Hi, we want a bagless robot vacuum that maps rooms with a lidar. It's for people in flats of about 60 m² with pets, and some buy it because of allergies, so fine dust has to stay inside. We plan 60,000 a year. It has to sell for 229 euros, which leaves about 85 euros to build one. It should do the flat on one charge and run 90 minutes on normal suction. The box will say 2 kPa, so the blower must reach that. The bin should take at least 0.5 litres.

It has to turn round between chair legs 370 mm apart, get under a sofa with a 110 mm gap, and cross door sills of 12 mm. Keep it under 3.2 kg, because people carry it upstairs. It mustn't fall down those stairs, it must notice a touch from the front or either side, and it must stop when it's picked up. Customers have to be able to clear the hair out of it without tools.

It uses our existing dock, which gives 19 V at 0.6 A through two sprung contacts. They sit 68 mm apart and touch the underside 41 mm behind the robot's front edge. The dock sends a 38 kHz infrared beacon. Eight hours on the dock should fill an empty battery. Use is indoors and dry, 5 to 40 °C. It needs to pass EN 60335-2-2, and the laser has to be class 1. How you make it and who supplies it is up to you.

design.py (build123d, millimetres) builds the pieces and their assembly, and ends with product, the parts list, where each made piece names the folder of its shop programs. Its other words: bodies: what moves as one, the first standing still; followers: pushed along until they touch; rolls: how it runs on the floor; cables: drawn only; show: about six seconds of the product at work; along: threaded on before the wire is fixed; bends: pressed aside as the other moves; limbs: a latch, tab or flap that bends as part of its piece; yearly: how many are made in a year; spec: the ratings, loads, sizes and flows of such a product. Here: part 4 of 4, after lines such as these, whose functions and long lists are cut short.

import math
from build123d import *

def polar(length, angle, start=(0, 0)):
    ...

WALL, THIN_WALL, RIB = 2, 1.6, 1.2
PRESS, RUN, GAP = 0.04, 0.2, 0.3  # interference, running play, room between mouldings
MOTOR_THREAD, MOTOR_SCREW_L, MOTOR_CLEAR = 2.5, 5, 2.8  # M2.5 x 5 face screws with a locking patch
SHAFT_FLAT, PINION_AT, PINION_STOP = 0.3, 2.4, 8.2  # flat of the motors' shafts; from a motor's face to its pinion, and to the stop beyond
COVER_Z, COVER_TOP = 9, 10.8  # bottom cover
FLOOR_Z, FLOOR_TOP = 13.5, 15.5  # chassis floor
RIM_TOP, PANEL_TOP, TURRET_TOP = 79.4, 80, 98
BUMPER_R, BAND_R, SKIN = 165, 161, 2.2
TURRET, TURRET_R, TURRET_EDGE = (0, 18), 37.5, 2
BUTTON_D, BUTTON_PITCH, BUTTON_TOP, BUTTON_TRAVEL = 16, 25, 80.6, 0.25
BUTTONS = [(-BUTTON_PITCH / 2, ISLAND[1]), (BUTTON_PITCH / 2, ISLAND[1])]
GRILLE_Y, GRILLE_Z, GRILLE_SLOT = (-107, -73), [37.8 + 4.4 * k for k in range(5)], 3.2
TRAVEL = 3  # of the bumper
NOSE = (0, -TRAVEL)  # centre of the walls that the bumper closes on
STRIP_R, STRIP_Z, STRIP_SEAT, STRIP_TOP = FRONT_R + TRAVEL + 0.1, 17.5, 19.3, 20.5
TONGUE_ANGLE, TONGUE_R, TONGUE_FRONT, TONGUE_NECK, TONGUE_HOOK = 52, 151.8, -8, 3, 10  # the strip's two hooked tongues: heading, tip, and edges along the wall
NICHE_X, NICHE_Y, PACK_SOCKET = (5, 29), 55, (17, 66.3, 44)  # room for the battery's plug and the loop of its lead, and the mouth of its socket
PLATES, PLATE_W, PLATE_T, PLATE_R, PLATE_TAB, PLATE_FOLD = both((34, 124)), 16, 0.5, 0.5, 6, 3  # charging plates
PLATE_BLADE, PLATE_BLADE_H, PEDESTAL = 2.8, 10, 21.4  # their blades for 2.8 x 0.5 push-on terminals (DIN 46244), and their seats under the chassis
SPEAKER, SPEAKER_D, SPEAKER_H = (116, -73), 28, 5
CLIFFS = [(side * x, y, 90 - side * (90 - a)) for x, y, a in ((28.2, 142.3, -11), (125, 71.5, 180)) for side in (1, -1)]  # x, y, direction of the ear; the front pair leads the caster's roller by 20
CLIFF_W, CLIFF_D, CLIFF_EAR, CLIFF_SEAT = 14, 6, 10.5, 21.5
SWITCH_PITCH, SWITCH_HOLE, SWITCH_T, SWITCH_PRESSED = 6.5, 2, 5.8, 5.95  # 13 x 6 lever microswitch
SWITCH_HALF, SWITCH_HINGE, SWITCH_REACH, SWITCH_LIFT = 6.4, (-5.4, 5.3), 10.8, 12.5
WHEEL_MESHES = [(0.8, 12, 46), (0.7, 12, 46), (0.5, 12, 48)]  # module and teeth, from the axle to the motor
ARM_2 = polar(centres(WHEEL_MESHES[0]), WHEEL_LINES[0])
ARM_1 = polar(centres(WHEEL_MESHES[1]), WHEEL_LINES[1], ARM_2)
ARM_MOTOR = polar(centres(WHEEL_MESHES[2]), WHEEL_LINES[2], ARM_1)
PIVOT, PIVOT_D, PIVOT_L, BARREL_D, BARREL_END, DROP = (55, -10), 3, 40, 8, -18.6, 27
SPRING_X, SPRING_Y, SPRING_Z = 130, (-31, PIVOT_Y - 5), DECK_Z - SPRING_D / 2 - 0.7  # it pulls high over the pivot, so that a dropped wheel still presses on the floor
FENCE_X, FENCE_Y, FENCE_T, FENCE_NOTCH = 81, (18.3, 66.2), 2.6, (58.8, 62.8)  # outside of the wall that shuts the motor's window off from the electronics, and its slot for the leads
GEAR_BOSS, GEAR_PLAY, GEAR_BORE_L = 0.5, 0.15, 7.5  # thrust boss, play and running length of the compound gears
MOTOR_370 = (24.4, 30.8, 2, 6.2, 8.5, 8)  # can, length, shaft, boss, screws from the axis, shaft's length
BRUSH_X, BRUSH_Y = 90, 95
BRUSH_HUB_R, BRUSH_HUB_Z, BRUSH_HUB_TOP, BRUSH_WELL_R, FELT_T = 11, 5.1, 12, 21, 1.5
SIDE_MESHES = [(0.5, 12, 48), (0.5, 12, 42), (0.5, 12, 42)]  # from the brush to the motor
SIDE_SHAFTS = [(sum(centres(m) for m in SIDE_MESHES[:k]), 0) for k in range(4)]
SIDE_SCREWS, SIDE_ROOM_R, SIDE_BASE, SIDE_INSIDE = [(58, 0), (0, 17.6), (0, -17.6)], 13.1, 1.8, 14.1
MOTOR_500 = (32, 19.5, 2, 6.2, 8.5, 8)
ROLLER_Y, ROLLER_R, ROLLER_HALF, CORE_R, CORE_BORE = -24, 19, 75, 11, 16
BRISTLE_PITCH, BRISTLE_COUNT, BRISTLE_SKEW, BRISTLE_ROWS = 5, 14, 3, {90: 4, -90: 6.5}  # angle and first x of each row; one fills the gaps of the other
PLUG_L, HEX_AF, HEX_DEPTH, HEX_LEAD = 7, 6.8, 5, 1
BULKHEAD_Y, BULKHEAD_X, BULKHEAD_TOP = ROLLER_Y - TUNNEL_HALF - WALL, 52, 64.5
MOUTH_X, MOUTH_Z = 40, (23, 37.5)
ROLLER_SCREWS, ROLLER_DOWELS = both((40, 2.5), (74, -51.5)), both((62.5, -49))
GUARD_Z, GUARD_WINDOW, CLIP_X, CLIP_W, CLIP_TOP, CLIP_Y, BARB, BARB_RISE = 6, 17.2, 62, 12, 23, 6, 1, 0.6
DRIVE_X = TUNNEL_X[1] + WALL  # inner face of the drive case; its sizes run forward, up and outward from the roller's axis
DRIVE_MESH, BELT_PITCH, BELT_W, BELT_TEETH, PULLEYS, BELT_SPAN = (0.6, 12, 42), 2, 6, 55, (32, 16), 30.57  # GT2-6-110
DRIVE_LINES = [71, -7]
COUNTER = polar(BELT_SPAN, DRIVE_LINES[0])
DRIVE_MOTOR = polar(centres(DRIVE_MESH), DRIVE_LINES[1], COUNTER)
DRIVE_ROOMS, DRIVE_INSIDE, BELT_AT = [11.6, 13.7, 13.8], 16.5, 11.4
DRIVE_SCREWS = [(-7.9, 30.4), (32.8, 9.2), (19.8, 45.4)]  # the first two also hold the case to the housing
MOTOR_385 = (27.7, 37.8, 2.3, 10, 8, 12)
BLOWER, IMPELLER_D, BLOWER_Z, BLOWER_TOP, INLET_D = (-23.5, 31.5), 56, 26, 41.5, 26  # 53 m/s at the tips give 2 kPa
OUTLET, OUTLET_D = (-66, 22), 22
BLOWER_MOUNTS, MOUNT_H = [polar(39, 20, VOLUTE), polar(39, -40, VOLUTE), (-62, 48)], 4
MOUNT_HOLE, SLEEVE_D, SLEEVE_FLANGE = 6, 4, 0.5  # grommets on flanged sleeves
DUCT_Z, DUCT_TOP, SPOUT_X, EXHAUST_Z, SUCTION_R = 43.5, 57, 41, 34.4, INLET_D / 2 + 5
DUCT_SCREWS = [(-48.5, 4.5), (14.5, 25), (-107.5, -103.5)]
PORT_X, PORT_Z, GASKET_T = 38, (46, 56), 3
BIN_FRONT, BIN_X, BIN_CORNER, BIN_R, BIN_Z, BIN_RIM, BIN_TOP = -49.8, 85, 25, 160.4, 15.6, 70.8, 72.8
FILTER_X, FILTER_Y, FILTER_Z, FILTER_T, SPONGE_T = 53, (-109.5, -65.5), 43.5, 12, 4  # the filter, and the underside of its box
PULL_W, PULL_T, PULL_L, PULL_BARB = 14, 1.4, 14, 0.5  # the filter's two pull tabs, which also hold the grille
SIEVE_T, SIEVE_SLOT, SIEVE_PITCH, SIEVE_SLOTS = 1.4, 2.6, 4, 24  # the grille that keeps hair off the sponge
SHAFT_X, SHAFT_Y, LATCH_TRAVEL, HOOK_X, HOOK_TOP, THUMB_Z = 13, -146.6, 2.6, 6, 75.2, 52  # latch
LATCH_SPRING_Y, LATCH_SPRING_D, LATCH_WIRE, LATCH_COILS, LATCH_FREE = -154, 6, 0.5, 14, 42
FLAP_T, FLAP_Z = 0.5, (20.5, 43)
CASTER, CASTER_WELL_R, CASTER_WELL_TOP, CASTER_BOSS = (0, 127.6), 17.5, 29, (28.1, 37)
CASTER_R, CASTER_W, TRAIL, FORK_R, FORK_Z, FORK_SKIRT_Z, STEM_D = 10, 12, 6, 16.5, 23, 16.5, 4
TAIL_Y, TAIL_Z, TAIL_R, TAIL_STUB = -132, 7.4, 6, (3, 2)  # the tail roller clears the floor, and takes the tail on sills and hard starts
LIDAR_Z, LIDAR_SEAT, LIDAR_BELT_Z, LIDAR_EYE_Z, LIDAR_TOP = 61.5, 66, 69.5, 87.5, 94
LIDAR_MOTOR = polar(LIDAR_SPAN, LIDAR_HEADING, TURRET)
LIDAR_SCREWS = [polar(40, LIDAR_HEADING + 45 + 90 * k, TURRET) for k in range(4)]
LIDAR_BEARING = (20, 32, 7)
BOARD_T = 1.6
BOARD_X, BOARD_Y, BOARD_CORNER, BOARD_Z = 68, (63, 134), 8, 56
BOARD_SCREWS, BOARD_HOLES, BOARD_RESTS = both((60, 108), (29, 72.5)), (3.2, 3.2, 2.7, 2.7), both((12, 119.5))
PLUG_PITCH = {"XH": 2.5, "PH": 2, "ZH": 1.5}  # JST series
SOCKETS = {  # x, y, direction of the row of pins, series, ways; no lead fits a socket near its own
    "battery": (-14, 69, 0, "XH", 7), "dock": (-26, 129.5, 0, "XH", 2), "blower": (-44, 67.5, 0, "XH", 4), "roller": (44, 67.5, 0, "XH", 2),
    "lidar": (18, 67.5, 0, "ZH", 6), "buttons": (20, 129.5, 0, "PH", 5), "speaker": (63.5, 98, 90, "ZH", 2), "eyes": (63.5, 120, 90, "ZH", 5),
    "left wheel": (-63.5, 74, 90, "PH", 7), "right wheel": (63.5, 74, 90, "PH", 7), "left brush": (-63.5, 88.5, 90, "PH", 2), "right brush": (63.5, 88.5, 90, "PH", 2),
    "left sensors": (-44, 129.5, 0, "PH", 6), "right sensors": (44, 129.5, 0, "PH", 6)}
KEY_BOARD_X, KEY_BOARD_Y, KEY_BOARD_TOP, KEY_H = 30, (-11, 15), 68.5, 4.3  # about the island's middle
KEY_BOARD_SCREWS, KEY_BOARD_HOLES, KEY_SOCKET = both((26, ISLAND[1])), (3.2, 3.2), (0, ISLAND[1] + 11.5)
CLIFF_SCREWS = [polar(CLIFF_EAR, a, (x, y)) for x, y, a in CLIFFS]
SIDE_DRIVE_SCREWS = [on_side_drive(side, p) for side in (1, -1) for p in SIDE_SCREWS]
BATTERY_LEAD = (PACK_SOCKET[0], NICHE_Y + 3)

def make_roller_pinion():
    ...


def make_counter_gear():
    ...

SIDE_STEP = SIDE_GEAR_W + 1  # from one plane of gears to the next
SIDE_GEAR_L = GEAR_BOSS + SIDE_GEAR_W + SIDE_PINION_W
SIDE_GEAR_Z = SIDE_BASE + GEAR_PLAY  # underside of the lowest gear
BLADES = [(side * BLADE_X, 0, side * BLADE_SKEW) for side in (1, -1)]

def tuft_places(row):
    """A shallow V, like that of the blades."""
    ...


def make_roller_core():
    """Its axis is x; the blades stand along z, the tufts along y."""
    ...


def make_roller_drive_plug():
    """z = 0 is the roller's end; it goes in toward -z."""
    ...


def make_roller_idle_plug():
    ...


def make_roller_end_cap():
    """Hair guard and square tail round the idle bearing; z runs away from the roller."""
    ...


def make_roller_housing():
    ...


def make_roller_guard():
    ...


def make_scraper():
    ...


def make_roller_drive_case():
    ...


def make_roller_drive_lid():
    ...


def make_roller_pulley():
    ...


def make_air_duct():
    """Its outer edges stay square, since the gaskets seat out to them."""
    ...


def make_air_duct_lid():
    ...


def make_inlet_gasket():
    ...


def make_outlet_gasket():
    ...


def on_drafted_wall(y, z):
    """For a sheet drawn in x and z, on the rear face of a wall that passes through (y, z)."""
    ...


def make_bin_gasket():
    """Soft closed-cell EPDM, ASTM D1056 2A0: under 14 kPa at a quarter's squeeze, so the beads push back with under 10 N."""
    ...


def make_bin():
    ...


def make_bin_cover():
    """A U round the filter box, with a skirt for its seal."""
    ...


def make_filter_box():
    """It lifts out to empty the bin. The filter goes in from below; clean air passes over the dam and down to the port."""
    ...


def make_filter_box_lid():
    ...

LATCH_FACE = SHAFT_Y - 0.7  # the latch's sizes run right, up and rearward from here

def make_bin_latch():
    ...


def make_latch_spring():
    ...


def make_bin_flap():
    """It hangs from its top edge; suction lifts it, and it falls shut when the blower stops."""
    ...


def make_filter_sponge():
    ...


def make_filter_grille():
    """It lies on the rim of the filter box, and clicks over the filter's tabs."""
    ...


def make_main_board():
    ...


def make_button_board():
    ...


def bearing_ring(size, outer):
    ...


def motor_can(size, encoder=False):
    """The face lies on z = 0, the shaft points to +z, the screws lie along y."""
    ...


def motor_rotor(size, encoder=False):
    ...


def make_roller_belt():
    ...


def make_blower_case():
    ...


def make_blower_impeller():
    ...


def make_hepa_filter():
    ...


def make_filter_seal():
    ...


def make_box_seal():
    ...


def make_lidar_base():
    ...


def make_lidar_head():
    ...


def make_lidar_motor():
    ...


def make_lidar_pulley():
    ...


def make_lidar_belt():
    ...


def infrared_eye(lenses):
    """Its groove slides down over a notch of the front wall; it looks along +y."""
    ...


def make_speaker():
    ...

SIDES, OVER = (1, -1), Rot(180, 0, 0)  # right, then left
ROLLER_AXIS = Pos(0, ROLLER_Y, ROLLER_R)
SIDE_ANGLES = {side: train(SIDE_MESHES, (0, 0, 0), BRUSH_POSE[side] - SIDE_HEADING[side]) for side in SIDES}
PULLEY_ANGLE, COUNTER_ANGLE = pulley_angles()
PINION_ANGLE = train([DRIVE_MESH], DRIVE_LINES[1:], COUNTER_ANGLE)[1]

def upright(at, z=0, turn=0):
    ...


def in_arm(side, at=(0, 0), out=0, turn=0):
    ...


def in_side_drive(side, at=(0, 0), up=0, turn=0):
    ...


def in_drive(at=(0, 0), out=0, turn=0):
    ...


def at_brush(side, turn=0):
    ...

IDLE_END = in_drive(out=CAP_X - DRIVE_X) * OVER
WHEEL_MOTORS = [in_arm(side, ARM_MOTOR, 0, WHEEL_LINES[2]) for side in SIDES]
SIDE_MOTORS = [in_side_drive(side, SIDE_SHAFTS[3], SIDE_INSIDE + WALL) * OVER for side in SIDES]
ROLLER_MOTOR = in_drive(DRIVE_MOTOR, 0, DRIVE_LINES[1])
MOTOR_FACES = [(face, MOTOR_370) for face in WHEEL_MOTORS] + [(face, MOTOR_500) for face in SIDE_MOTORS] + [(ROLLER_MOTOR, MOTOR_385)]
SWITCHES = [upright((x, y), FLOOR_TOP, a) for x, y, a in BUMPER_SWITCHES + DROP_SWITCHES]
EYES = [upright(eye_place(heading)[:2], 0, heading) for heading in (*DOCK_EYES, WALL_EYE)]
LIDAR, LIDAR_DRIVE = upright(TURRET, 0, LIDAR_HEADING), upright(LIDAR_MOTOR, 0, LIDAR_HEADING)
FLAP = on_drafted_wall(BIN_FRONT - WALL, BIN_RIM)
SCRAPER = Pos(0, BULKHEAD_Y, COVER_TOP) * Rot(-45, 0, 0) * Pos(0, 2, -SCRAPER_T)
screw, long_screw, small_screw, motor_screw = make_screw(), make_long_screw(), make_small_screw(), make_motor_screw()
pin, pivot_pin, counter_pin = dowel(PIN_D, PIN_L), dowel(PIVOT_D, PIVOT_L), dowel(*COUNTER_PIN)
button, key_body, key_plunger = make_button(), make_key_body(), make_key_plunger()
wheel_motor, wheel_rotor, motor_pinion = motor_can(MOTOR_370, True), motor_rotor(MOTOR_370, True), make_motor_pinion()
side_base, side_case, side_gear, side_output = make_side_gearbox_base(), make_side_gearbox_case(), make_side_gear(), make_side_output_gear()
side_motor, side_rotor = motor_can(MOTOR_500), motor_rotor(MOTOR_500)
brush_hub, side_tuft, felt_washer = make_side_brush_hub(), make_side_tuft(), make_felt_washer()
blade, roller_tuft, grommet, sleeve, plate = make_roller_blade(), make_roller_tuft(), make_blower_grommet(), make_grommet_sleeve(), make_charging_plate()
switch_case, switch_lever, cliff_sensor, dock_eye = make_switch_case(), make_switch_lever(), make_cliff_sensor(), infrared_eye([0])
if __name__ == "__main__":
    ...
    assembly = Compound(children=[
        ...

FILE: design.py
        *[face * Pos(0, way * motor[4], WALL) * motor_screw for face, motor in MOTOR_FACES for way in (1, -1)],  # Motor screw
        *[in_side_drive(side) * side_base for side in SIDES],  # Side gearbox base
        *[in_side_drive(side) * side_case for side in SIDES],  # Side gearbox case
        *[upright(at, FLOOR_Z) * OVER * long_screw for at in SIDE_DRIVE_SCREWS],  # Side drive screw
        *[place * side_motor for place in SIDE_MOTORS],  # Side motor
        *[in_side_drive(side, SIDE_SHAFTS[3], SIDE_INSIDE + WALL, SIDE_ANGLES[side][3]) * OVER * side_rotor for side in SIDES],  # Side rotor
        *[in_side_drive(side, SIDE_SHAFTS[3], SIDE_INSIDE + WALL - PINION_AT, SIDE_ANGLES[side][3]) * OVER * motor_pinion for side in SIDES],  # Side pinion
        *[in_side_drive(side, at) * pin for at in SIDE_SHAFTS[1:3] for side in SIDES],  # Side gear pin
        *[in_side_drive(side, SIDE_SHAFTS[k], SIDE_GEAR_Z + SIDE_GEAR_L + (k - 1) * SIDE_STEP, SIDE_ANGLES[side][k]) * OVER * side_gear for k in (1, 2) for side in SIDES],  # Side gear
        *[in_side_drive(side, turn=SIDE_ANGLES[side][0]) * side_output for side in SIDES],  # Side output gear
        *[upright((side * BRUSH_X, BRUSH_Y), BRUSH_HUB_TOP) * felt_washer for side in SIDES],  # Felt washer
        *[at_brush(side) * brush_hub for side in SIDES],  # Side brush hub
        *[at_brush(side, 120 * k) * side_tuft for k in range(3) for side in SIDES],  # Side tuft
        Location() * make_roller_housing(),  # Roller housing-1
        *[upright(at, FLOOR_Z) * OVER * screw for at in ROLLER_SCREWS],  # Roller housing screw
        on_drafted_wall(BULKHEAD_Y, FLOOR_TOP) * make_bin_gasket(),  # Bin gasket-1
        in_drive() * make_roller_drive_case(),  # Roller drive case-1
        in_drive() * make_roller_drive_lid(),  # Roller drive lid-1
        *[in_drive(at, DRIVE_INSIDE + WALL) * small_screw for at in DRIVE_SCREWS],  # Drive lid screw
        *[in_drive(at, -WALL) * OVER * small_screw for at in DRIVE_SCREWS[:2]],  # Drive case screw
        ROLLER_MOTOR * motor_can(MOTOR_385),  # Roller motor-1
        in_drive(DRIVE_MOTOR, 0, PINION_ANGLE) * motor_rotor(MOTOR_385),  # Roller rotor-1
        in_drive(DRIVE_MOTOR, PINION_AT, PINION_ANGLE) * make_roller_pinion(),  # Roller pinion-1
        in_drive(COUNTER) * counter_pin,  # Counter pin-1
        in_drive(COUNTER, WALL + GEAR_PLAY, COUNTER_ANGLE) * make_counter_gear(),  # Counter gear-1
        in_drive(turn=PULLEY_ANGLE) * make_roller_pulley(),  # Roller pulley-1
        in_drive(out=BELT_AT, turn=DRIVE_LINES[0]) * make_roller_belt(),  # Roller belt-1
        ROLLER_AXIS * make_roller_core(),  # Roller core-1
        *[ROLLER_AXIS * Rot(row, 0, 0) * upright((x, y), 0, skew) * Rot(90, 0, 0) * blade for row in (0, 180) for x, y, skew in BLADES],  # Roller blade
        *[ROLLER_AXIS * Rot(row, 0, 0) * upright(at) * roller_tuft for row in BRISTLE_ROWS for at in tuft_places(row)],  # Roller tuft
        in_drive(out=ROLLER_HALF - DRIVE_X, turn=PULLEY_ANGLE) * make_roller_drive_plug(),  # Roller drive plug-1
        in_drive(out=-ROLLER_HALF - DRIVE_X) * OVER * make_roller_idle_plug(),  # Roller idle plug-1
        IDLE_END * make_roller_end_cap(),  # Roller end cap-1
        Location() * make_roller_guard(),  # Roller guard-1
        SCRAPER * make_scraper(),  # Scraper-1
        Location() * make_blower_case(),  # Blower-1
        upright(BLOWER) * make_blower_impeller(),  # Blower impeller-1
        *[upright(at, BLOWER_Z) * grommet for at in BLOWER_MOUNTS],  # Blower grommet
        *[upright(at, BLOWER_Z) * sleeve for at in BLOWER_MOUNTS],  # Grommet sleeve
        *[upright(at, BLOWER_Z + MOUNT_H + SLEEVE_FLANGE) * long_screw for at in BLOWER_MOUNTS],  # Blower screw
        upright(BLOWER, DUCT_Z - GASKET_T) * make_inlet_gasket(),  # Inlet gasket-1
        upright(OUTLET, DUCT_Z - GASKET_T) * make_outlet_gasket(),  # Outlet gasket-1
        Location() * make_air_duct(),  # Air duct-1
        Location() * make_air_duct_lid(),  # Air duct lid-1
        *[upright(at, DUCT_TOP) * screw for at in DUCT_SCREWS],  # Duct screw
        Location() * make_bin(),  # Bin-1
        Location() * make_bin_cover(),  # Bin cover-1
        Location() * make_filter_box(),  # Filter box-1
        Location() * make_filter_box_lid(),  # Filter box lid-1
        Location() * make_box_seal(),  # Box seal-1
        Pos(0, LATCH_FACE, 0) * Rot(90, 0, 0) * make_bin_latch(),  # Bin latch-1
        Pos(0, LATCH_SPRING_Y, BIN_Z + WALL) * make_latch_spring(),  # Latch spring-1
        FLAP * make_bin_flap(),  # Bin flap-1
        Pos(0, 0, FILTER_Z) * make_filter_sponge(),  # Filter sponge-1
        Pos(0, 0, FILTER_Z - SIEVE_T) * make_filter_grille(),  # Filter grille-1
        Pos(0, 0, FILTER_Z + SPONGE_T) * make_hepa_filter(),  # HEPA filter-1
        Pos(0, 0, FILTER_Z + SPONGE_T) * make_filter_seal(),  # Filter seal-1
        LIDAR * make_lidar_base(),  # Lidar base-1
        upright(TURRET) * make_lidar_head(),  # Lidar head-1
        upright(TURRET, LIDAR_SEAT + 1) * bearing_ring(LIDAR_BEARING, True),  # Lidar bearing outer ring-1
        upright(TURRET, LIDAR_SEAT + 1) * bearing_ring(LIDAR_BEARING, False),  # Lidar bearing inner ring-1
        LIDAR_DRIVE * make_lidar_motor(),  # Lidar motor-1
        LIDAR_DRIVE * make_lidar_pulley(),  # Lidar pulley-1
        LIDAR * Pos(0, 0, LIDAR_BELT_Z) * make_lidar_belt(),  # Lidar belt-1
        *[upright(at, LIDAR_SEAT - WALL) * OVER * screw for at in LIDAR_SCREWS],  # Lidar screw
        Pos(0, 0, BOARD_Z) * make_main_board(),  # Main board-1
        *[upright(at, BOARD_Z + BOARD_T) * screw for at in BOARD_SCREWS[:2]],  # Board screw
        *[upright(at, BOARD_Z + BOARD_T) * small_screw for at in BOARD_SCREWS[2:]],  # Small board screw
        Pos(0, 0, KEY_BOARD_TOP - BOARD_T) * make_button_board(),  # Button board-1
        *[upright(at, KEY_BOARD_TOP - BOARD_T) * OVER * screw for at in KEY_BOARD_SCREWS],  # Button board screw
        *[upright(at, KEY_BOARD_TOP) * key_body for at in BUTTONS],  # Key switch
        *[upright(at, KEY_BOARD_TOP) * key_plunger for at in BUTTONS],  # Key plunger
        *[place * switch_case for place in SWITCHES],  # Microswitch
        *[place * switch_lever for place in SWITCHES],  # Switch lever
        *[upright((x, y), 0, a) * cliff_sensor for x, y, a in CLIFFS],  # Cliff sensor
        *[upright(at, CLIFF_SEAT + 1.5) * small_screw for at in CLIFF_SCREWS],  # Cliff screw
        *[place * dock_eye for place in EYES[:2]],  # Dock receiver
        EYES[2] * infrared_eye([-3, 3]),  # Wall sensor-1
        upright(SPEAKER, FLOOR_TOP) * make_speaker(),  # Speaker-1
    ])


# ================================================================ product
UP, DOWN, RIGHT, LEFT, AHEAD, BACK = [0, 0, 1], [0, 0, -1], [1, 0, 0], [-1, 0, 0], [0, 1, 0], [0, -1, 0]
GLOSS, MATT, INNER, NATURAL, RUBBER = "#060608 plastic", "#1b1b21 plastic", "#232326 plastic", "#ece9df plastic", "#161616 rubber"
HANDS = [(1, "right", 1), (-1, "left", 2)]  # side, word, number of the copy
MADE = {  # material and finish: pieces
    ("PC", GLOSS): ["Top panel", "Island", "Turret cap"],
    ("ABS", MATT): ["Top shell", "Rear band", "Bumper", "Bumper strip", "Bottom cover", "Roller guard", "Bin cover", "Filter box", "Filter box lid", "Filter grille", "Bin latch"],
    ("ABS", "#55555a steel"): ["Button"],
    ("PC", "#7fa8e0 clear"): ["Light pipe"],
    ("PC", "#14060a plastic"): ["Bumper window"],
    ("ABS", "#2a2a30 plastic"): ["Bin"],
    ("PC-ABS V0", INNER): ["Chassis"],
    ("PC-ABS V0", MATT): ["Battery door"],
    ("PC-ABS", INNER): ["Right gearbox case", "Left gearbox case", "Right gearbox lid", "Left gearbox lid", "Roller drive case", "Roller drive lid"],
    ("ABS", INNER): ["Right wheel housing", "Left wheel housing", "Wheel", "Roller housing"],
    ("ABS", "#85878a plastic"): ["Air duct", "Air duct lid"],
    ("PA6", INNER): ["Side gearbox base", "Side gearbox case"],
    ("ABS", "#8a8d92 plastic"): ["Roller core", "Roller drive plug", "Roller idle plug", "Roller end cap"],
    ("acetal (POM)", NATURAL): ["First wheel gear", "Second wheel gear", "Axle gear", "Side gear", "Side output gear", "Counter gear", "Roller pulley",
                                "Wheel pinion", "Side pinion", "Roller pinion", "Caster roller", "Tail roller"],
    ("acetal (POM)", INNER): ["Caster fork"],
    ("PP", INNER): ["Side brush hub"],
    ("TPE", RUBBER): ["Tyre"],
    ("rubber NBR", RUBBER): ["Roller blade", "Scraper", "Bin flap"],
    ("foam", "#303030 foam"): ["Bin gasket", "Inlet gasket", "Outlet gasket", "Battery pad", "Filter sponge"],
    ("felt", "#9a968c felt"): ["Felt washer"],
    ("stainless spring steel 301", "stainless steel"): ["Bumper spring"],
    ("stainless steel 304", "stainless steel"): ["Wheel spring", "Latch spring"],
    ("cold-heading steel C10C", "zinc steel"): ["Caster stem"],
    ("brass C260", "nickel"): ["Charging plate"],
    ("FR4", "green plastic"): ["Main board", "Button board"]}
MORE = {"Wheel pinion": {"folder": "motor_pinion"}, "Side pinion": {"folder": "motor_pinion"}, "Bumper spring": {"flexible": True}, "Charging plate": {"set": True}}
STANDARD = {
    "TAPPING 2.9x9.5": ["Shell screw", "Cover screw", "Door screw", "Housing screw", "Wheel screw", "Roller housing screw", "Duct screw", "Lidar screw", "Board screw", "Button board screw"],
    "TAPPING 2.9x13": ["Band screw", "Side drive screw", "Blower screw"],
    "TAPPING 2.2x6.5": ["Cap screw", "Strip screw", "Spring screw", "Gearbox screw", "Drive lid screw", "Drive case screw", "Small board screw", "Cliff screw"],
    "ISO7045 M2.5x5": ["Motor screw"], "ISO2338 2x16": ["Wheel gear pin", "Side gear pin", "Caster pin"], "ISO2338 3x40": ["Pivot pin"], "ISO2338 3x18": ["Counter pin"],
    "DIN6799 3.2": ["Stem clip"], "BEARING 688": ["Axle bearing outer ring", "Axle bearing inner ring"], "BEARING 684": ["Stub bearing outer ring", "Stub bearing inner ring"]}
UNITS = {  # as sold: its pieces with finish and grams
    "DC motor 370, 14.4 V 4800 rpm 3 W, D shaft, with covered Hall encoder and suppression capacitors": [("Wheel motor", "zinc steel", 55), ("Wheel rotor", "steel", 3)],
    "DC motor 500, 14.4 V 7400 rpm 1.5 W, D shaft, with suppression capacitor": [("Side motor", "zinc steel", 47), ("Side rotor", "steel", 0.35)],
    "DC motor 385, 14.4 V 8400 rpm 9 W, D shaft, with suppression capacitors": [("Roller motor", "zinc steel", 77), ("Roller rotor", "steel", 0.45)],
    "centrifugal blower with brushless motor and driver, 14.4 V 22 W 18000 rpm": [("Blower", INNER, 105), ("Blower impeller", NATURAL, 35)],
    "triangulation lidar 5 V 2 W, class 1, 300 rpm, with its DC motor, belt and angle encoder": [
        ("Lidar base", INNER, 62), ("Lidar head", "#101012 plastic", 58), ("Lidar bearing outer ring", "steel", 11), ("Lidar bearing inner ring", "steel", 7),
        ("Lidar motor", "zinc steel", 22), ("Lidar pulley", NATURAL, 0.7), ("Lidar belt", RUBBER, 1)],
    "lithium-ion battery 4S1P 18650, 14.4 V 2.6 Ah, with protection board, thermistor and socket": [("Battery", "#2468b4 plastic", 205)],
    "lever microswitch 13 x 6, 30 V 0.1 A": [("Microswitch", INNER, 0.6), ("Switch lever", "stainless steel", 0.1)],
    "tactile switch 6 x 6 x 4.3 SMD, 32 V 50 mA": [("Key switch", INNER, 0.2), ("Key plunger", INNER, 0.05)],
    "infrared cliff sensor 3.3 V": [("Cliff sensor", "#14060a plastic", 2)],
    "infrared dock receiver 38 kHz 3.3 V": [("Dock receiver", "#14060a plastic", 2.5)],
    "infrared wall sensor 3.3 V": [("Wall sensor", "#14060a plastic", 2.5)],
    "loudspeaker 28 mm 8 ohm 1 W": [("Speaker", "blackened steel", 6)],
    "pleated HEPA filter 106 x 44 x 12 with pull tabs and foam edge seal": [("HEPA filter", "#f2f2ee plastic", 15.5), ("Filter seal", "#303030 foam", 0.4)],
    "self-adhesive closed-cell foam tape 2 x 5": [("Box seal", "#303030 foam", 0.3)],
    "timing belt GT2-6-110, 2 mm pitch": [("Roller belt", RUBBER, 1)],
    "rubber mounting grommet 6 x 1.6 with flanged steel sleeve": [("Blower grommet", RUBBER, 0.15), ("Grommet sleeve", "zinc steel", 0.3)],
    "nylon bristle bundle 2.6 x 62": [("Side tuft", "#6e6e6c plastic", 0.3)],
    "nylon bristle tuft 2 x 12": [("Roller tuft", "#b9b9b4 plastic", 0.035)]}


def face_threads(motor):
    return {"threads": [{"male": False, "d": MOTOR_THREAD, "pitch": 0.45, "from": [0, y, 0], "to": [0, y, -5]} for y in (motor[4], -motor[4])]}


MORE |= {"Wheel motor": face_threads(MOTOR_370), "Side motor": face_threads(MOTOR_500), "Roller motor": face_threads(MOTOR_385),
         "Roller belt": {"material": "rubber"}, "Lidar belt": {"material": "rubber"}, "Blower grommet": {"material": "rubber"},
         "Side tuft": {"material": "PA6"}, "Roller tuft": {"material": "PA6"}, "Filter seal": {"material": "foam"}, "Box seal": {"material": "foam"},
         "Grommet sleeve": {"material": "steel"}}


def copies(name, count, first=1, step=1):
    return [f"{name}-{first + step * k}" for k in range(count)]


def point(place, x=0, y=0, z=0):
    return [round(v, 3) for v in (place * Pos(x, y, z)).position]


def hinge(name, on, at, axis, **more):
    return {"name": name, "type": "hinge", "on": on, "moves": name, "at": at, "axis": axis, **more}


def slide(name, on, at, axis, travel, **more):
    return {**hinge(name, on, at, axis, range=[0, travel], **more), "type": "slide"}


def put(names, way=None, travel=30, **more):
    return {"put": [names] if isinstance(names, str) else names, **({"from": way, "travel": travel} if way else {}), **more}


def group(name, *steps):
    return {"group": name, "steps": list(steps)}


def bearing(kind, n):
    return [f"{kind} bearing outer ring-{n}", f"{kind} bearing inner ring-{n}"]


def geared(names, gears, meshes):
    """Each shaft follows the one nearer the output."""
    return [{"follows": names[k + 1], "drive": names[k], "ratio": -mesh[2] / mesh[1], "between": [gears[k + 1], gears[k]]} for k, mesh in enumerate(meshes)]


def wheel_module(side, hand, n):
    case, lid, housing = (f"{hand.title()} {piece}-1" for piece in ("gearbox case", "gearbox lid", "wheel housing"))
    arm, outward, inward = f"{hand} arm", [side, 0, 0], [-side, 0, 0]
    shafts = [f"{hand} wheel", f"{hand} second gear", f"{hand} first gear", f"{hand} wheel rotor"]
    gears = [f"Axle gear-{n}", f"Second wheel gear-{n}", f"First wheel gear-{n}", f"Wheel pinion-{n}"]
    pins, lid_screws, motor_screws = copies("Wheel gear pin", 2, n, 2), copies("Gearbox screw", 3, n, 2), copies("Motor screw", 2, 2 * n - 1)
    (axle_outer, axle_inner), (stub_outer, stub_inner), pivot = bearing("Axle", n), bearing("Stub", n), point(in_arm(side, PIVOT))
    return {
        "bodies": {arm: [case, lid, f"Wheel motor-{n}", axle_outer, stub_outer, *pins, *lid_screws, *motor_screws],
                   shafts[0]: [f"Wheel-{n}", f"Tyre-{n}", f"Wheel screw-{n}", gears[0], axle_inner, stub_inner],
                   shafts[1]: [gears[1]], shafts[2]: [gears[2]], shafts[3]: [f"Wheel rotor-{n}", gears[3]]},
        "joins": [[axle_outer, case, "press"], [stub_outer, lid, "press"], [axle_inner, gears[0], "press"], [gears[3], f"Wheel rotor-{n}", "press"],
                  [f"Tyre-{n}", f"Wheel-{n}", "overmould"], [f"Pivot pin-{n}", housing, "press"], *[[pin, case, "press"] for pin in pins]],
        "joints": [hinge(arm, "frame", pivot, RIGHT, range=[0, DROP], lifted=True),
                   *[hinge(name, arm, point(in_arm(side, at)), LEFT) for name, at in zip(shafts, [(0, 0), ARM_2, ARM_1, ARM_MOTOR])]],
        "stops": [{"joint": arm, "at": 0, "between": [case, housing]}, {"joint": arm, "at": DROP, "between": [case, "Chassis-1"]}],
        "couples": geared(shafts, gears, WHEEL_MESHES),
        "springs": [{"copy": f"Wheel spring-{n}", "from": ["frame", [side * SPRING_X, SPRING_Y[0], SPRING_Z]], "to": [arm, [side * SPRING_X, SPRING_Y[1], SPRING_Z]]}],
        "drives": [{"joint": shafts[0], "by": [f"Wheel motor-{n}", f"Wheel rotor-{n}"], "rated": 0.15, "peak": 0.6, "speed": 490}],
        "order": [
            group(f"{hand} wheel motor", put([f"Wheel motor-{n}", f"Wheel rotor-{n}"])),
            group(f"{hand} gearbox lid", put(lid), put([stub_outer, stub_inner], inward)),
            group(f"{hand} tyred wheel", put(f"Wheel-{n}"), put(f"Tyre-{n}", inward)),
            group(arm, put(case), put([axle_outer, axle_inner], outward), put(pins, outward), put(f"@{hand} wheel motor", inward), put(motor_screws, outward),
                  put(gears[3], outward), put(gears[2], outward), put(gears[0], outward), put(gears[1], outward), put(f"@{hand} gearbox lid", outward),
                  put(lid_screws, outward), put(f"@{hand} tyred wheel", inward, 50), put(f"Wheel screw-{n}", inward)),
            group(f"{hand} wheel module", put(housing), put(f"@{arm}", DOWN, 70, turn={"at": pivot, "axis": RIGHT, "angle": DROP}),
                  put(f"Pivot pin-{n}", outward, 45), put(f"Wheel spring-{n}", UP))]}


def side_drive(side, hand, n):
    base, case, hub = f"Side gearbox base-{n}", f"Side gearbox case-{n}", f"Side brush hub-{n}"
    shafts = [f"{hand} brush", f"{hand} brush second gear", f"{hand} brush first gear", f"{hand} brush rotor"]
    gears = [f"Side output gear-{n}", f"Side gear-{n}", f"Side gear-{n + 2}", f"Side pinion-{n}"]
    pins, tufts = copies("Side gear pin", 2, n, 2), copies("Side tuft", 3, n, 2)
    return {
        "bodies": {shafts[0]: [hub, gears[0], f"Felt washer-{n}", *tufts], shafts[1]: [gears[1]], shafts[2]: [gears[2]], shafts[3]: [f"Side rotor-{n}", gears[3]]},
        "joins": [[gears[3], f"Side rotor-{n}", "press"], *[[pin, base, "press"] for pin in pins], *[[hub, tuft, "overmould"] for tuft in tufts], [hub, gears[0], "snap"]],
        "joints": [hinge(name, "frame", point(in_side_drive(side, at)), [0, 0, side]) for name, at in zip(shafts, SIDE_SHAFTS)],
        "couples": geared(shafts, gears, SIDE_MESHES),
        "drives": [{"joint": shafts[0], "by": [f"Side motor-{n}", f"Side rotor-{n}"], "rated": 0.04, "peak": 0.15, "speed": 900}],
        "order": [
            group(f"{hand} side motor", put(case), put([f"Side motor-{n}", f"Side rotor-{n}"], UP), put(copies("Motor screw", 2, 2 * n + 3), DOWN), put(gears[3], DOWN)),
            group(f"{hand} side drive", put(base), put(pins, UP), put(gears[0], UP), put(gears[1], UP), put(gears[2], UP), put(f"@{hand} side motor", UP)),
            group(f"{hand} side brush", put(tufts), put(hub, UP))]}


ROLLER_BLADES, ROLLER_TUFTS = copies("Roller blade", 4), copies("Roller tuft", 4 * BRISTLE_COUNT)
ROLLER_UNIT = {
    "bodies": {"roller": ["Roller core-1", "Roller drive plug-1", "Roller idle plug-1", "Roller pulley-1", "Axle bearing inner ring-3", "Stub bearing inner ring-3",
                          "Stub bearing inner ring-4", *ROLLER_BLADES, *ROLLER_TUFTS],
               "counter gear": ["Counter gear-1"], "roller rotor": ["Roller rotor-1", "Roller pinion-1"]},
    "joins": [*[[name, "Roller core-1", "glue"] for name in ["Roller drive plug-1", "Roller idle plug-1", *ROLLER_BLADES]],
              *[[tuft, "Roller core-1", "press"] for tuft in ROLLER_TUFTS],  # each is folded round a wire anchor that bites into its hole
              ["Axle bearing inner ring-3", "Roller pulley-1", "press"], ["Axle bearing outer ring-3", "Roller drive case-1", "press"],
              ["Stub bearing outer ring-3", "Roller drive lid-1", "press"], ["Stub bearing inner ring-4", "Roller idle plug-1", "press"],
              ["Stub bearing outer ring-4", "Roller end cap-1", "press"], ["Counter pin-1", "Roller drive case-1", "press"], ["Roller pinion-1", "Roller rotor-1", "press"],
              ["Scraper-1", "Roller guard-1", "glue"], ["Roller guard-1", "Bottom cover-1", "snap"], ["Bin gasket-1", "Roller housing-1", "glue"]],
    "joints": [hinge(name, "frame", point(in_drive(at)), LEFT) for name, at in (("roller", (0, 0)), ("counter gear", COUNTER), ("roller rotor", DRIVE_MOTOR))],
    "couples": [{"follows": "counter gear", "drive": "roller", "between": ["Counter gear-1", "Roller pulley-1"], "belt": "Roller belt-1"},
                *geared(["counter gear", "roller rotor"], ["Counter gear-1", "Roller pinion-1"], [DRIVE_MESH])],
    "drives": [{"joint": "roller", "by": ["Roller motor-1", "Roller rotor-1"], "rated": 0.05, "peak": 0.25, "speed": 7200}],
    "order": [
        group("roller drive lid", put("Roller drive lid-1"), put(bearing("Stub", 3), LEFT)),
        group("roller drive", put("Roller drive case-1"), put(bearing("Axle", 3), RIGHT), put("Counter pin-1", RIGHT), put(["Roller motor-1", "Roller rotor-1"], LEFT),
              put(copies("Motor screw", 2, 9), RIGHT), put("Roller pinion-1", RIGHT), put("Counter gear-1", RIGHT), put("Roller belt-1", RIGHT), put("Roller pulley-1", RIGHT, 40),
              put("@roller drive lid", RIGHT), put(copies("Drive lid screw", 3), RIGHT)),
        group("roller unit", put("Roller housing-1"), put("@roller drive", RIGHT, 50), put(copies("Drive case screw", 2), LEFT, 12), put("Bin gasket-1", BACK)),
        group("end cap", put("Roller end cap-1"), put(bearing("Stub", 4), RIGHT)),
        group("roller", put("Roller core-1"), put(ROLLER_BLADES[:2], UP), put(ROLLER_BLADES[2:], DOWN),
              put(ROLLER_TUFTS[:2 * BRISTLE_COUNT], BACK, 15), put(ROLLER_TUFTS[2 * BRISTLE_COUNT:], AHEAD, 15),
              put("Roller drive plug-1", RIGHT), put("Roller idle plug-1", LEFT), put("@end cap", LEFT)),
        group("guard", put("Roller guard-1"), put("Scraper-1", [0, -1, -1]))]}

LIDAR_PARTS = [f"{name}-1" for name, *_ in next(parts for unit, parts in UNITS.items() if "lidar" in unit)]
SWITCH_NAMES = ["right bumper switch", "left bumper switch", "right drop switch", "left drop switch"]
SWITCH_PUSHERS = ["Bumper strip-1", "Bumper strip-1", "Right gearbox case-1", "Left gearbox case-1"]
KEYS, BIN_OUT = ["home button", "power button"], BIN_R + BIN_FRONT + 5
BODY = {
    "bodies": {"bumper": ["Bumper-1", "Bumper window-1", "Bumper strip-1", *copies("Strip screw", 6)],
               "caster swivel": ["Caster fork-1", "Caster pin-1", "Caster stem-1", "Stem clip-1"], "caster roller": ["Caster roller-1"], "tail roller": ["Tail roller-1"],
               "lidar": ["Lidar head-1", "Lidar bearing outer ring-1"], "lidar rotor": ["Lidar pulley-1"], "blower": ["Blower impeller-1"],
               "bin": ["Bin-1", "Bin cover-1", "Bin flap-1", "Latch spring-1"], "bin latch": ["Bin latch-1"],
               "filter box": ["Filter box-1", "Filter box lid-1", "Box seal-1", "Filter sponge-1", "Filter grille-1", "HEPA filter-1", "Filter seal-1"],
               **{name: [f"Button-{n}", f"Key plunger-{n}"] for n, name in enumerate(KEYS, 1)}, **{name: [f"Switch lever-{n}"] for n, name in enumerate(SWITCH_NAMES, 1)}},
    "joins": [["Top panel-1", "Top shell-1", "glue"], ["Island-1", "Top shell-1", "glue"], ["Light pipe-1", "Island-1", "glue"], ["Bumper window-1", "Bumper-1", "glue"],
              ["Caster stem-1", "Caster fork-1", "press"], ["Caster pin-1", "Caster fork-1", "snap"], ["Stem clip-1", "Caster stem-1", "snap"],
              ["Battery pad-1", "Battery door-1", "glue"], ["Speaker-1", "Chassis-1", "glue"], ["Air duct lid-1", "Air duct-1", "weld"],
              ["Inlet gasket-1", "Air duct-1", "glue"], ["Outlet gasket-1", "Air duct-1", "glue"],
              ["Bin cover-1", "Bin-1", "weld"], ["Filter box lid-1", "Filter box-1", "weld"], ["Box seal-1", "Filter box-1", "glue"],
              ["Bin flap-1", "Bin-1", "glue"],  # along its top edge only
              ["Filter seal-1", "Filter box-1", "press"], ["Filter sponge-1", "Filter box-1", "press"],  # squeezed foam, pulled out by hand for changing
              ["Filter grille-1", "HEPA filter-1", "snap"],
              *[[plate, "Chassis-1", "stake"] for plate in copies("Charging plate", 2)],  # their tabs are folded over
              *[[key, "Button board-1", "solder"] for key in copies("Key switch", 2)],
              *[[switch, "Chassis-1", "snap"] for switch in copies("Microswitch", 4)]],
    "joints": [slide("bumper", "frame", [0, polar(TONGUE_R, 90 - TONGUE_ANGLE, NOSE)[1], STRIP_Z], BACK, TRAVEL),  # a knock on a flank turns it about the far tongue instead
               hinge("caster swivel", "frame", [*CASTER, FORK_Z], UP), hinge("caster roller", "caster swivel", [0, CASTER[1] - TRAIL, CASTER_R], LEFT),
               hinge("tail roller", "frame", [0, TAIL_Y, TAIL_Z], LEFT),
               hinge("lidar", "frame", [*TURRET, LIDAR_BELT_Z], UP), hinge("lidar rotor", "frame", [*LIDAR_MOTOR, LIDAR_BELT_Z], UP), hinge("blower", "frame", [*BLOWER, BLOWER_Z], UP),
               slide("bin", "frame", [0, BIN_FRONT, BIN_Z], BACK, BIN_OUT, comes_out=True, after={"bin latch": LATCH_TRAVEL}),
               slide("filter box", "bin", [0, sum(FILTER_Y) / 2, BIN_RIM], UP, BIN_TOP - FILTER_Z - SPONGE_T + PULL_L + 2, comes_out=True, after={"bin latch": LATCH_TRAVEL, "bin": BIN_OUT},
                     holds_by=["Box seal-1", "Bin cover-1"]),
               slide("bin latch", "bin", [0, LATCH_SPRING_Y, THUMB_Z], DOWN, LATCH_TRAVEL),
               *[slide(name, "frame", [*at, BUTTON_TOP], DOWN, BUTTON_TRAVEL) for name, at in zip(KEYS, BUTTONS)],  # a button can also lift 0.3 off its switch
               *[hinge(name, "frame", point(place, *SWITCH_HINGE, SWITCH_T / 2), DOWN, range=[0, SWITCH_LIFT - 2]) for name, place in zip(SWITCH_NAMES, SWITCHES)]],
    "stops": [*[{"joint": "bumper", "at": at, "between": ["Bumper strip-1", "Chassis-1"]} for at in (0, TRAVEL)],
              {"joint": "bin latch", "at": 0, "between": ["Bin latch-1", "Bin cover-1"]}, {"joint": "bin latch", "at": LATCH_TRAVEL, "between": ["Bin latch-1", "Bin-1"]},
              {"joint": "filter box", "at": 0, "between": ["Filter box lid-1", "Bin cover-1"]},
              *[{"joint": name, "at": BUTTON_TRAVEL, "between": [f"Key plunger-{n}", f"Key switch-{n}"]} for n, name in enumerate(KEYS, 1)]],
    "couples": [{"follows": "lidar rotor", "drive": "lidar", "between": ["Lidar pulley-1", "Lidar head-1"], "belt": "Lidar belt-1"}],
    "springs": [{"copy": "Latch spring-1", "from": ["bin", [0, LATCH_SPRING_Y, BIN_Z + WALL]], "to": ["bin latch", [0, LATCH_SPRING_Y, THUMB_Z - WALL]]}],
    "drives": [{"joint": "lidar", "by": ["Lidar motor-1", "Lidar pulley-1"], "rated": 0.004, "peak": 0.01, "speed": 1800},
               {"joint": "blower", "by": ["Blower-1", "Blower impeller-1"], "rated": 0.009, "peak": 0.02, "speed": 108000}],
    "order": [
        group("caster roller", put("Caster roller-1"), put("Caster pin-1", RIGHT, 25)),
        group("caster", put("Caster fork-1"), put("Caster stem-1", DOWN), put("@caster roller", DOWN)),
        group("blower", put(["Blower-1", "Blower impeller-1"]), *[put([f"Blower grommet-{n}", f"Grommet sleeve-{n}"], UP) for n in (1, 2, 3)]),
        group("duct", put("Air duct-1"), put("Air duct lid-1", UP), put(["Inlet gasket-1", "Outlet gasket-1"], DOWN)),
        group("button board", put("Button board-1"), *[put([f"Key switch-{n}", f"Key plunger-{n}"], UP) for n in (1, 2)]),
        group("top", put("Top shell-1"), put("Island-1", UP), put("Top panel-1", UP), put("Light pipe-1", DOWN), put(copies("Button", 2), DOWN), put("@button board", DOWN),
              put(copies("Button board screw", 2), DOWN), put("Turret cap-1", UP), put(copies("Cap screw", 3), DOWN), put(LIDAR_PARTS, DOWN, 50), put(copies("Lidar screw", 4), DOWN)),
        group("bumper", put("Bumper-1"), put("Bumper window-1", AHEAD)),
        group("cover", put("Bottom cover-1"), put("Tail roller-1", UP)),
        group("door", put("Battery door-1"), put("Battery pad-1", UP)),
        group("filter box", put("Filter box-1"), put("Filter box lid-1", UP), put("Box seal-1", BACK, 80),  # the tape is laid on round the box
              put(["HEPA filter-1", "Filter seal-1"], DOWN), put("Filter sponge-1", DOWN), put("Filter grille-1", DOWN)),
        group("bin", put("Bin-1"), put("Bin flap-1", path=[[0, -10, 0], [0, 0, 60]]), put("Latch spring-1", UP, 60), put("Bin latch-1", UP, 60), put("Bin cover-1", UP), put("@filter box", UP, 45)),

        put("Chassis-1"), put(copies("Charging plate", 2), DOWN), put("@caster", DOWN, 45), put("Stem clip-1", path=[[-10, 0, 0], [0, 0, 50]]),
        *[put([f"Microswitch-{n}", f"Switch lever-{n}"], UP, 70) for n in (1, 2, 3, 4)],
        put(copies("Cliff sensor", 4), UP, 70), put(copies("Cliff screw", 4), UP, 70), put("Speaker-1", UP, 70),
        put("Bumper spring-1", UP, 60), put("Spring screw-1", UP, 60), put([*copies("Dock receiver", 2), "Wall sensor-1"], UP),
        put("@right wheel module", UP, 80), put("@left wheel module", UP, 80), put(copies("Housing screw", 6), DOWN),
        put("@right side drive", UP, 80), put("@left side drive", UP, 80), put(copies("Side drive screw", 6), DOWN),
        put("@roller unit", UP, 80), put(copies("Roller housing screw", 4), DOWN),
        put("@blower", UP, 70), put(copies("Blower screw", 3), UP, 60), put("@duct", path=[[0, 3, 0], [0, 0, 40]]), put(copies("Duct screw", 3), UP),
        put("Main board-1", UP), put(copies("Board screw", 2) + copies("Small board screw", 2), UP),
        put("@bin", BACK, 130),
        put("Rear band-1", UP, 70), put("@top", UP, 50), put(copies("Shell screw", 4) + copies("Band screw", 4), DOWN, 70),
        put("@bumper", AHEAD, 190), put("Bumper strip-1", DOWN), put(copies("Strip screw", 6), DOWN),
        put("@cover", DOWN), put(copies("Cover screw", 6), DOWN), put("Battery-1", DOWN, 60), put("@door", DOWN), put(copies("Door screw", 2), DOWN),
        put(copies("Felt washer", 2), DOWN), put("@right side brush", DOWN), put("@left side brush", DOWN),
        put("@roller", path=[[-HEX_DEPTH - GAP, 0, 0], [0, 0, -50]]),
        put("@guard", path=[[0, 2.5, -1.6], [0, 0, -30]], turn={"at": [0, BULKHEAD_Y - GAP, COVER_TOP], "axis": LEFT, "angle": 35})]}
MODULES = [*[wheel_module(*hand) for hand in HANDS], *[side_drive(*hand) for hand in HANDS], ROLLER_UNIT, BODY]


def gathered(key):
    return [item for module in MODULES for item in module.get(key, [])]


def cleaning(seconds, roll, **more):
    return {"roll": roll, "lidar": 360 * seconds, "right brush": 270 * seconds, "left brush": 270 * seconds, "roller": 540 * seconds, "blower": 900 * seconds, **more}


PLUG_Z = BOARD_Z + BOARD_T + 4


def lead(d, colour, *corners, end="frame"):
    """A cable in straight runs, bent round each corner at three diameters."""
    at = [Vector(c) for c in corners]
    runs = [(b - a).normalized() for a, b in zip(at, at[1:])]
    way = [(at[0], runs[0])]
    for corner, u, v in zip(at[1:], runs, runs[1:]):
        reach = 3.1 * d * math.tan(math.radians(u.get_angle(v)) / 2)
        way += [(corner - u * reach, u), (corner + v * reach, v)]
    stations = [["frame", p, u] for p, u in way] + [[end, at[-1], runs[-1]]]
    return {"d": d, "finish": f"{colour} plastic", "through": [[body, [round(c, 2) for c in p], [round(c, 3) for c in u]] for body, p, u in stations]}


def plug(socket, way, top):
    """Up from a way of a socket on the main board, counted from its middle."""
    x, y, direction, series, _ = SOCKETS[socket]
    at = polar(way * PLUG_PITCH[series], direction, (x, y))
    return (*at, PLUG_Z), (*at, top)


def drop(at, top, foot):
    return (*at[:2], top), (*at[:2], foot)


def harness(side, hand, n):
    """The leads that both sides have."""
    cliffs, bump, lift, motor = CLIFFS[n - 1::2], SWITCHES[n - 1], SWITCHES[n + 1], SIDE_MOTORS[n - 1]
    tabs = [point(motor, way * MOTOR_500[0] / 3, 0, -MOTOR_500[1] - 1.3) for way in (1, -1)]
    blade, slot_y = (PLATES[n - 1][0] + side * (PLATE_W - PLATE_T) / 2, PLATES[n - 1][1]), sum(FENCE_NOTCH) / 2
    encoder = lambda out, v: point(WHEEL_MOTORS[n - 1], 4 - MOTOR_370[0] / 2 - out, side * v, -MOTOR_370[1] - 3.8)
    return [
        *[lead(d, colour, *plug(f"{hand} wheel", way, 71 - 1.8 * k), (side * 73, slot_y, 71 - 1.8 * k), *drop((side * (89.5 - 1.8 * k), slot_y), 71 - 1.8 * k, encoder(20, v)[2]),
               encoder(20, v), encoder(0, v), end=f"{hand} arm")
          for k, (d, colour, way, v) in enumerate(zip((1.6, 1.1, 1.1), ("blue", "black", "red"), (0, -2, -3), (2.5, -0.5, -3)))],
        *[lead(1, "white", *plug(f"{hand} wheel", 2 + k, 69), (side * 100, 81 + 2 * k, 69), *drop(point(lift, side * x, -4.5), 69, FLOOR_TOP + 3.5)) for k, x in enumerate((5.08, -5.08))],
        lead(1.2, "red", *plug(f"{hand} brush", 0.5, 67), *drop((side * 73, 91), 67, tabs[0][2]), (side * 55, 84, tabs[0][2]), tabs[0]),
        lead(1.2, "black", *plug(f"{hand} brush", -0.5, 67), *drop((side * 73, 87), 67, tabs[1][2]), tabs[1]),
        lead(1.6, "grey", *plug(f"{hand} sensors", 2.5 * side, 70), (side * 40, 134, 70), *drop((side * 31, 139), 70, 46), *drop(cliffs[0], 36, CLIFF_SEAT + 4)),
        lead(1.6, "grey", *plug(f"{hand} sensors", 0.5 * side, 67.5), (side * 56, 113, 67.5), *drop((side * 72, 109), 67.5, 45), *drop(cliffs[1], 45, CLIFF_SEAT + 4)),
        *[lead(1, "white", *plug(f"{hand} sensors", (k - 2.5) * side, 66), (side * 54, 111 - 1.5 * k, 69), *drop((side * 72, 106.5 - 1.5 * k), 69, 42), *drop(point(bump, x, -4.5), 42, FLOOR_TOP + 3.5))
          for k, x in enumerate(sorted((0, -5.08), key=lambda x: side * x))],
        lead(1.3, "red" if side > 0 else "black", *plug("dock", side / 2, 67), *drop((SOCKETS["dock"][0] + 1.25 * side, 138.5), 67, 50), *drop(blade, 44, COVER_Z + PLATE_BLADE_H))]


CABLES = [
    *[cable for hand in HANDS for cable in harness(*hand)],
    *[lead(1.3, colour, *plug("battery", k, 69), *drop((SOCKETS["battery"][0] + 2.5 * k, BATTERY_LEAD[1] - k % 2), 69, 57.6 + k),
           *drop((BATTERY_LEAD[0] + 2.5 * k, BATTERY_LEAD[1] - k % 2), 57.6 + k, COVER_TOP + 1.5), *drop((PACK_SOCKET[0] + 2.5 * k, PACK_SOCKET[1]), COVER_TOP + 1.5, PACK_SOCKET[2]))
      for k, colour in enumerate((*["red"] * 3, "yellow", *["black"] * 3), -3)],
    *[lead(1.1, colour, *plug("blower", k, 68), *drop((-33 + 1.6 * k, 56 + 0.4 * k), 68, 47 + 1.2 * k), *drop((-0.3 + 1.4 * k, 61 + 0.4 * k), 47 + 1.2 * k, 23.4 - 1.2 * k),
           (-9, BLOWER[1] + 17, 23.4 - 1.2 * k), (BLOWER[0] + 5, BLOWER[1] + 17, 23.4 - 1.2 * k)) for k, colour in zip((-1.5, -0.5, 0.5, 1.5), ("red", "black", "yellow", "blue"))],
    *[lead(1.4, colour, *plug("roller", way / 2, 69), *drop((55.5 + 1.2 * way, 38), 69, 42 - way), (32 + 1.5 * way, 22, 42 - way),
           *[point(ROLLER_MOTOR, way * MOTOR_385[0] / 3, 0, -MOTOR_385[1] - back) for back in (9.5 - 1.5 * way, 2)])
      for way, colour in ((1, "red"), (-1, "black"))],
    *[lead(1.4, colour, *plug("lidar", 2 * k, 68), *drop((17 + 2 * k, 51.5), 62, 45 - 1.6 * k), *drop(point(LIDAR, 21, 20.5 + 2 * k), 45 - 1.6 * k, LIDAR_Z - 3.5))
      for k, colour in enumerate(("red", "white", "black"), -1)],
    *[lead(0.8, colour, *drop(point(LIDAR, 21 - 1.5 * way, 14), 44.5 - way, LIDAR_Z - 3.5)[::-1], *drop(point(LIDAR_DRIVE, way * 8.1), 43.5 - way, LIDAR_Z - 14.3))
      for way, colour in ((1, "red"), (-1, "black"))],
    *[lead(0.9, colour, *plug("buttons", k, 70.1), (SOCKETS["buttons"][0] + 2 * k, 116 - 1.3 * k, 70.1), *drop((-32, 116 - 1.3 * k), 70.1, 64.4),
           (-2 * k, 116 - 1.3 * k, 64.4), (-2 * k, KEY_SOCKET[1] + 3, 64.4))
      for k, colour in enumerate(("red", "blue", "white", "yellow", "black"), -2)],
    *[lead(1, colour, *plug("speaker", way / 2, 71.5), (77 + way, SOCKETS["speaker"][1] + way, 72.3), (77 + way, -10, 72.3), (93 + way, -50, 71.5),
           *drop((SPEAKER[0] + 9 * way, SPEAKER[1]), 71.5, FLOOR_TOP + 3.1)) for way, colour in ((1, "red"), (-1, "black"))],
    lead(1.4, "grey", *plug("eyes", 0, 71.5), (0, 123, 71.5), point(EYES[1], 0, -14, 71), point(EYES[1], 0, -7, 71)),
    lead(1.4, "grey", *plug("eyes", 1.5, 71), (52, 126, 71), point(EYES[0], 0, -13, 71), point(EYES[0], 0, -7, 71)),
    lead(1.4, "grey", *plug("eyes", -1.5, 70.5), (85, 106, 70.5), point(EYES[2], 0, -16, 70.5), point(EYES[2], 0, -7, 70.5))]

product = {
    "name": "Robot vacuum cleaner with lidar",
    "yearly": 60000,
    "pieces": {**{name: {"folder": name.lower().replace(" ", "_"), "material": material, "finish": finish, **MORE.get(name, {})} for (material, finish), names in MADE.items() for name in names},
               **{name: {"bought": size} for size, names in STANDARD.items() for name in names},
               **{name: {"bought": unit, "finish": finish, "grams": grams, **MORE.get(name, {})} for unit, parts in UNITS.items() for name, finish, grams in parts}},
    "bodies": {"frame": ["Chassis-1"], **{name: members for module in MODULES for name, members in module["bodies"].items()}},
    **{key: gathered(key) for key in ("joins", "joints", "stops", "couples", "springs", "drives", "order")},
    "followers": [{"joint": name, "between": [f"Switch lever-{n}", pusher], "toward": -1} for n, (name, pusher) in enumerate(zip(SWITCH_NAMES, SWITCH_PUSHERS), 1)],
    "bends": [["Bumper spring-1", "Bumper-1"]],
    "limbs": [{"name": "flap", "of": "Bin flap-1", "box": [[-BIN_X, 0, -1], [BIN_X, MOUTH_Z[1], 1]], "at": point(FLAP, 0, MOUTH_Z[1], FLAP_T / 2), "axis": LEFT, "range": [0, 70]}],
    "rolls": {"along": AHEAD, "wheels": [["right wheel", "Tyre-1"], ["left wheel", "Tyre-2"], ["caster roller", "Caster roller-1"]]},
    # Rails, all on the main board:
    #   VBAT   14.4 V (12 to 16.8), 3 A, 8 A peak: battery, 7-way lead (three wires a pole) with a plug at each end, 10 A fuse, TVS; its loop lets the pack come out of its well
    #   VM     VBAT behind the motor cut-off switch; the power key and the drop switches open it by wire, the controller on a cliff or a stall
    #   VDOCK  19 V, 0.6 A: charging plates, one lead with a push-on terminal each, 1.5 A fuse, to a charger that needs neither pack nor controller
    #   VSYS   VBAT behind the power latch, or VDOCK; switched off, the robot draws under 50 uA
    #   +5V    2 A step-down converter from VSYS, which the controller switches: lidar and amplifier;  +3V3  2 A step-down converter from VSYS: controller, radio, gyro, sensors
    # Loads and inputs:
    #   wheel motors, 0.2 A, 1 A peak: a DRV8870 bridge each; their Hall encoders: timer inputs; red and black leads and a blue bundle each, with a slack loop to the arm
    #   roller motor, 0.75 A, 3 A peak, behind a polyfuse, and side motors, 0.1 A, 0.5 A peak: low-side MOSFETs with shunt and flyback diode; red and black leads;
    #     the left brush's socket has its poles crossed, so that the brushes turn against each other
    #   blower, 1.5 A: its own driver, on VM with speed and tacho lines; red, black, yellow and blue leads
    #   lidar, 0.4 A: +5V, serial line and a low-side MOSFET for its motor; three pairs, each drawn as one, then two leads from its base to the motor
    #   drop switches (normally closed) and bumper switches: white leads to inputs; cliff, wall and dock sensors: grey bundles to analogue and timer inputs
    #   keys and lamp: five leads to the button board; these and the lidar's lie in loops, so that the top lifts before they are unplugged
    #   loudspeaker: red and black leads from the amplifier. There are no brakes.
    "cables": CABLES,
    "show": [{"move": {"power button": BUTTON_TRAVEL}, "seconds": 0.3}, {"move": {"power button": 0, "lidar": 180}, "light": True, "seconds": 0.5},
             {"move": cleaning(3, 400, flap=60), "seconds": 2.6, "steady": True}, {"move": cleaning(3.3, 403, bumper=TRAVEL), "seconds": 0.3, "steady": True},
             {"move": cleaning(3.6, 385, bumper=0), "seconds": 0.3, "steady": True}, {"move": cleaning(5.6, 150), "seconds": 2, "steady": True}],
    "spec": {"grams": 2800,
             "size": [2 * BUMPER_R, None, TURRET_TOP], "volts": 14.4,
             "watts": 22, "run_hours": 1.5,  # on normal suction; with every motor at its rating it draws 44 W for 50 minutes
             "flows": [{"of": "air", "bar": 0.02, "in": [20, ROLLER_Y - 13, GUARD_Z + 1], "out": [-134, -84, GRILLE_Z[2]], "open": {"flap": 60}}]}}
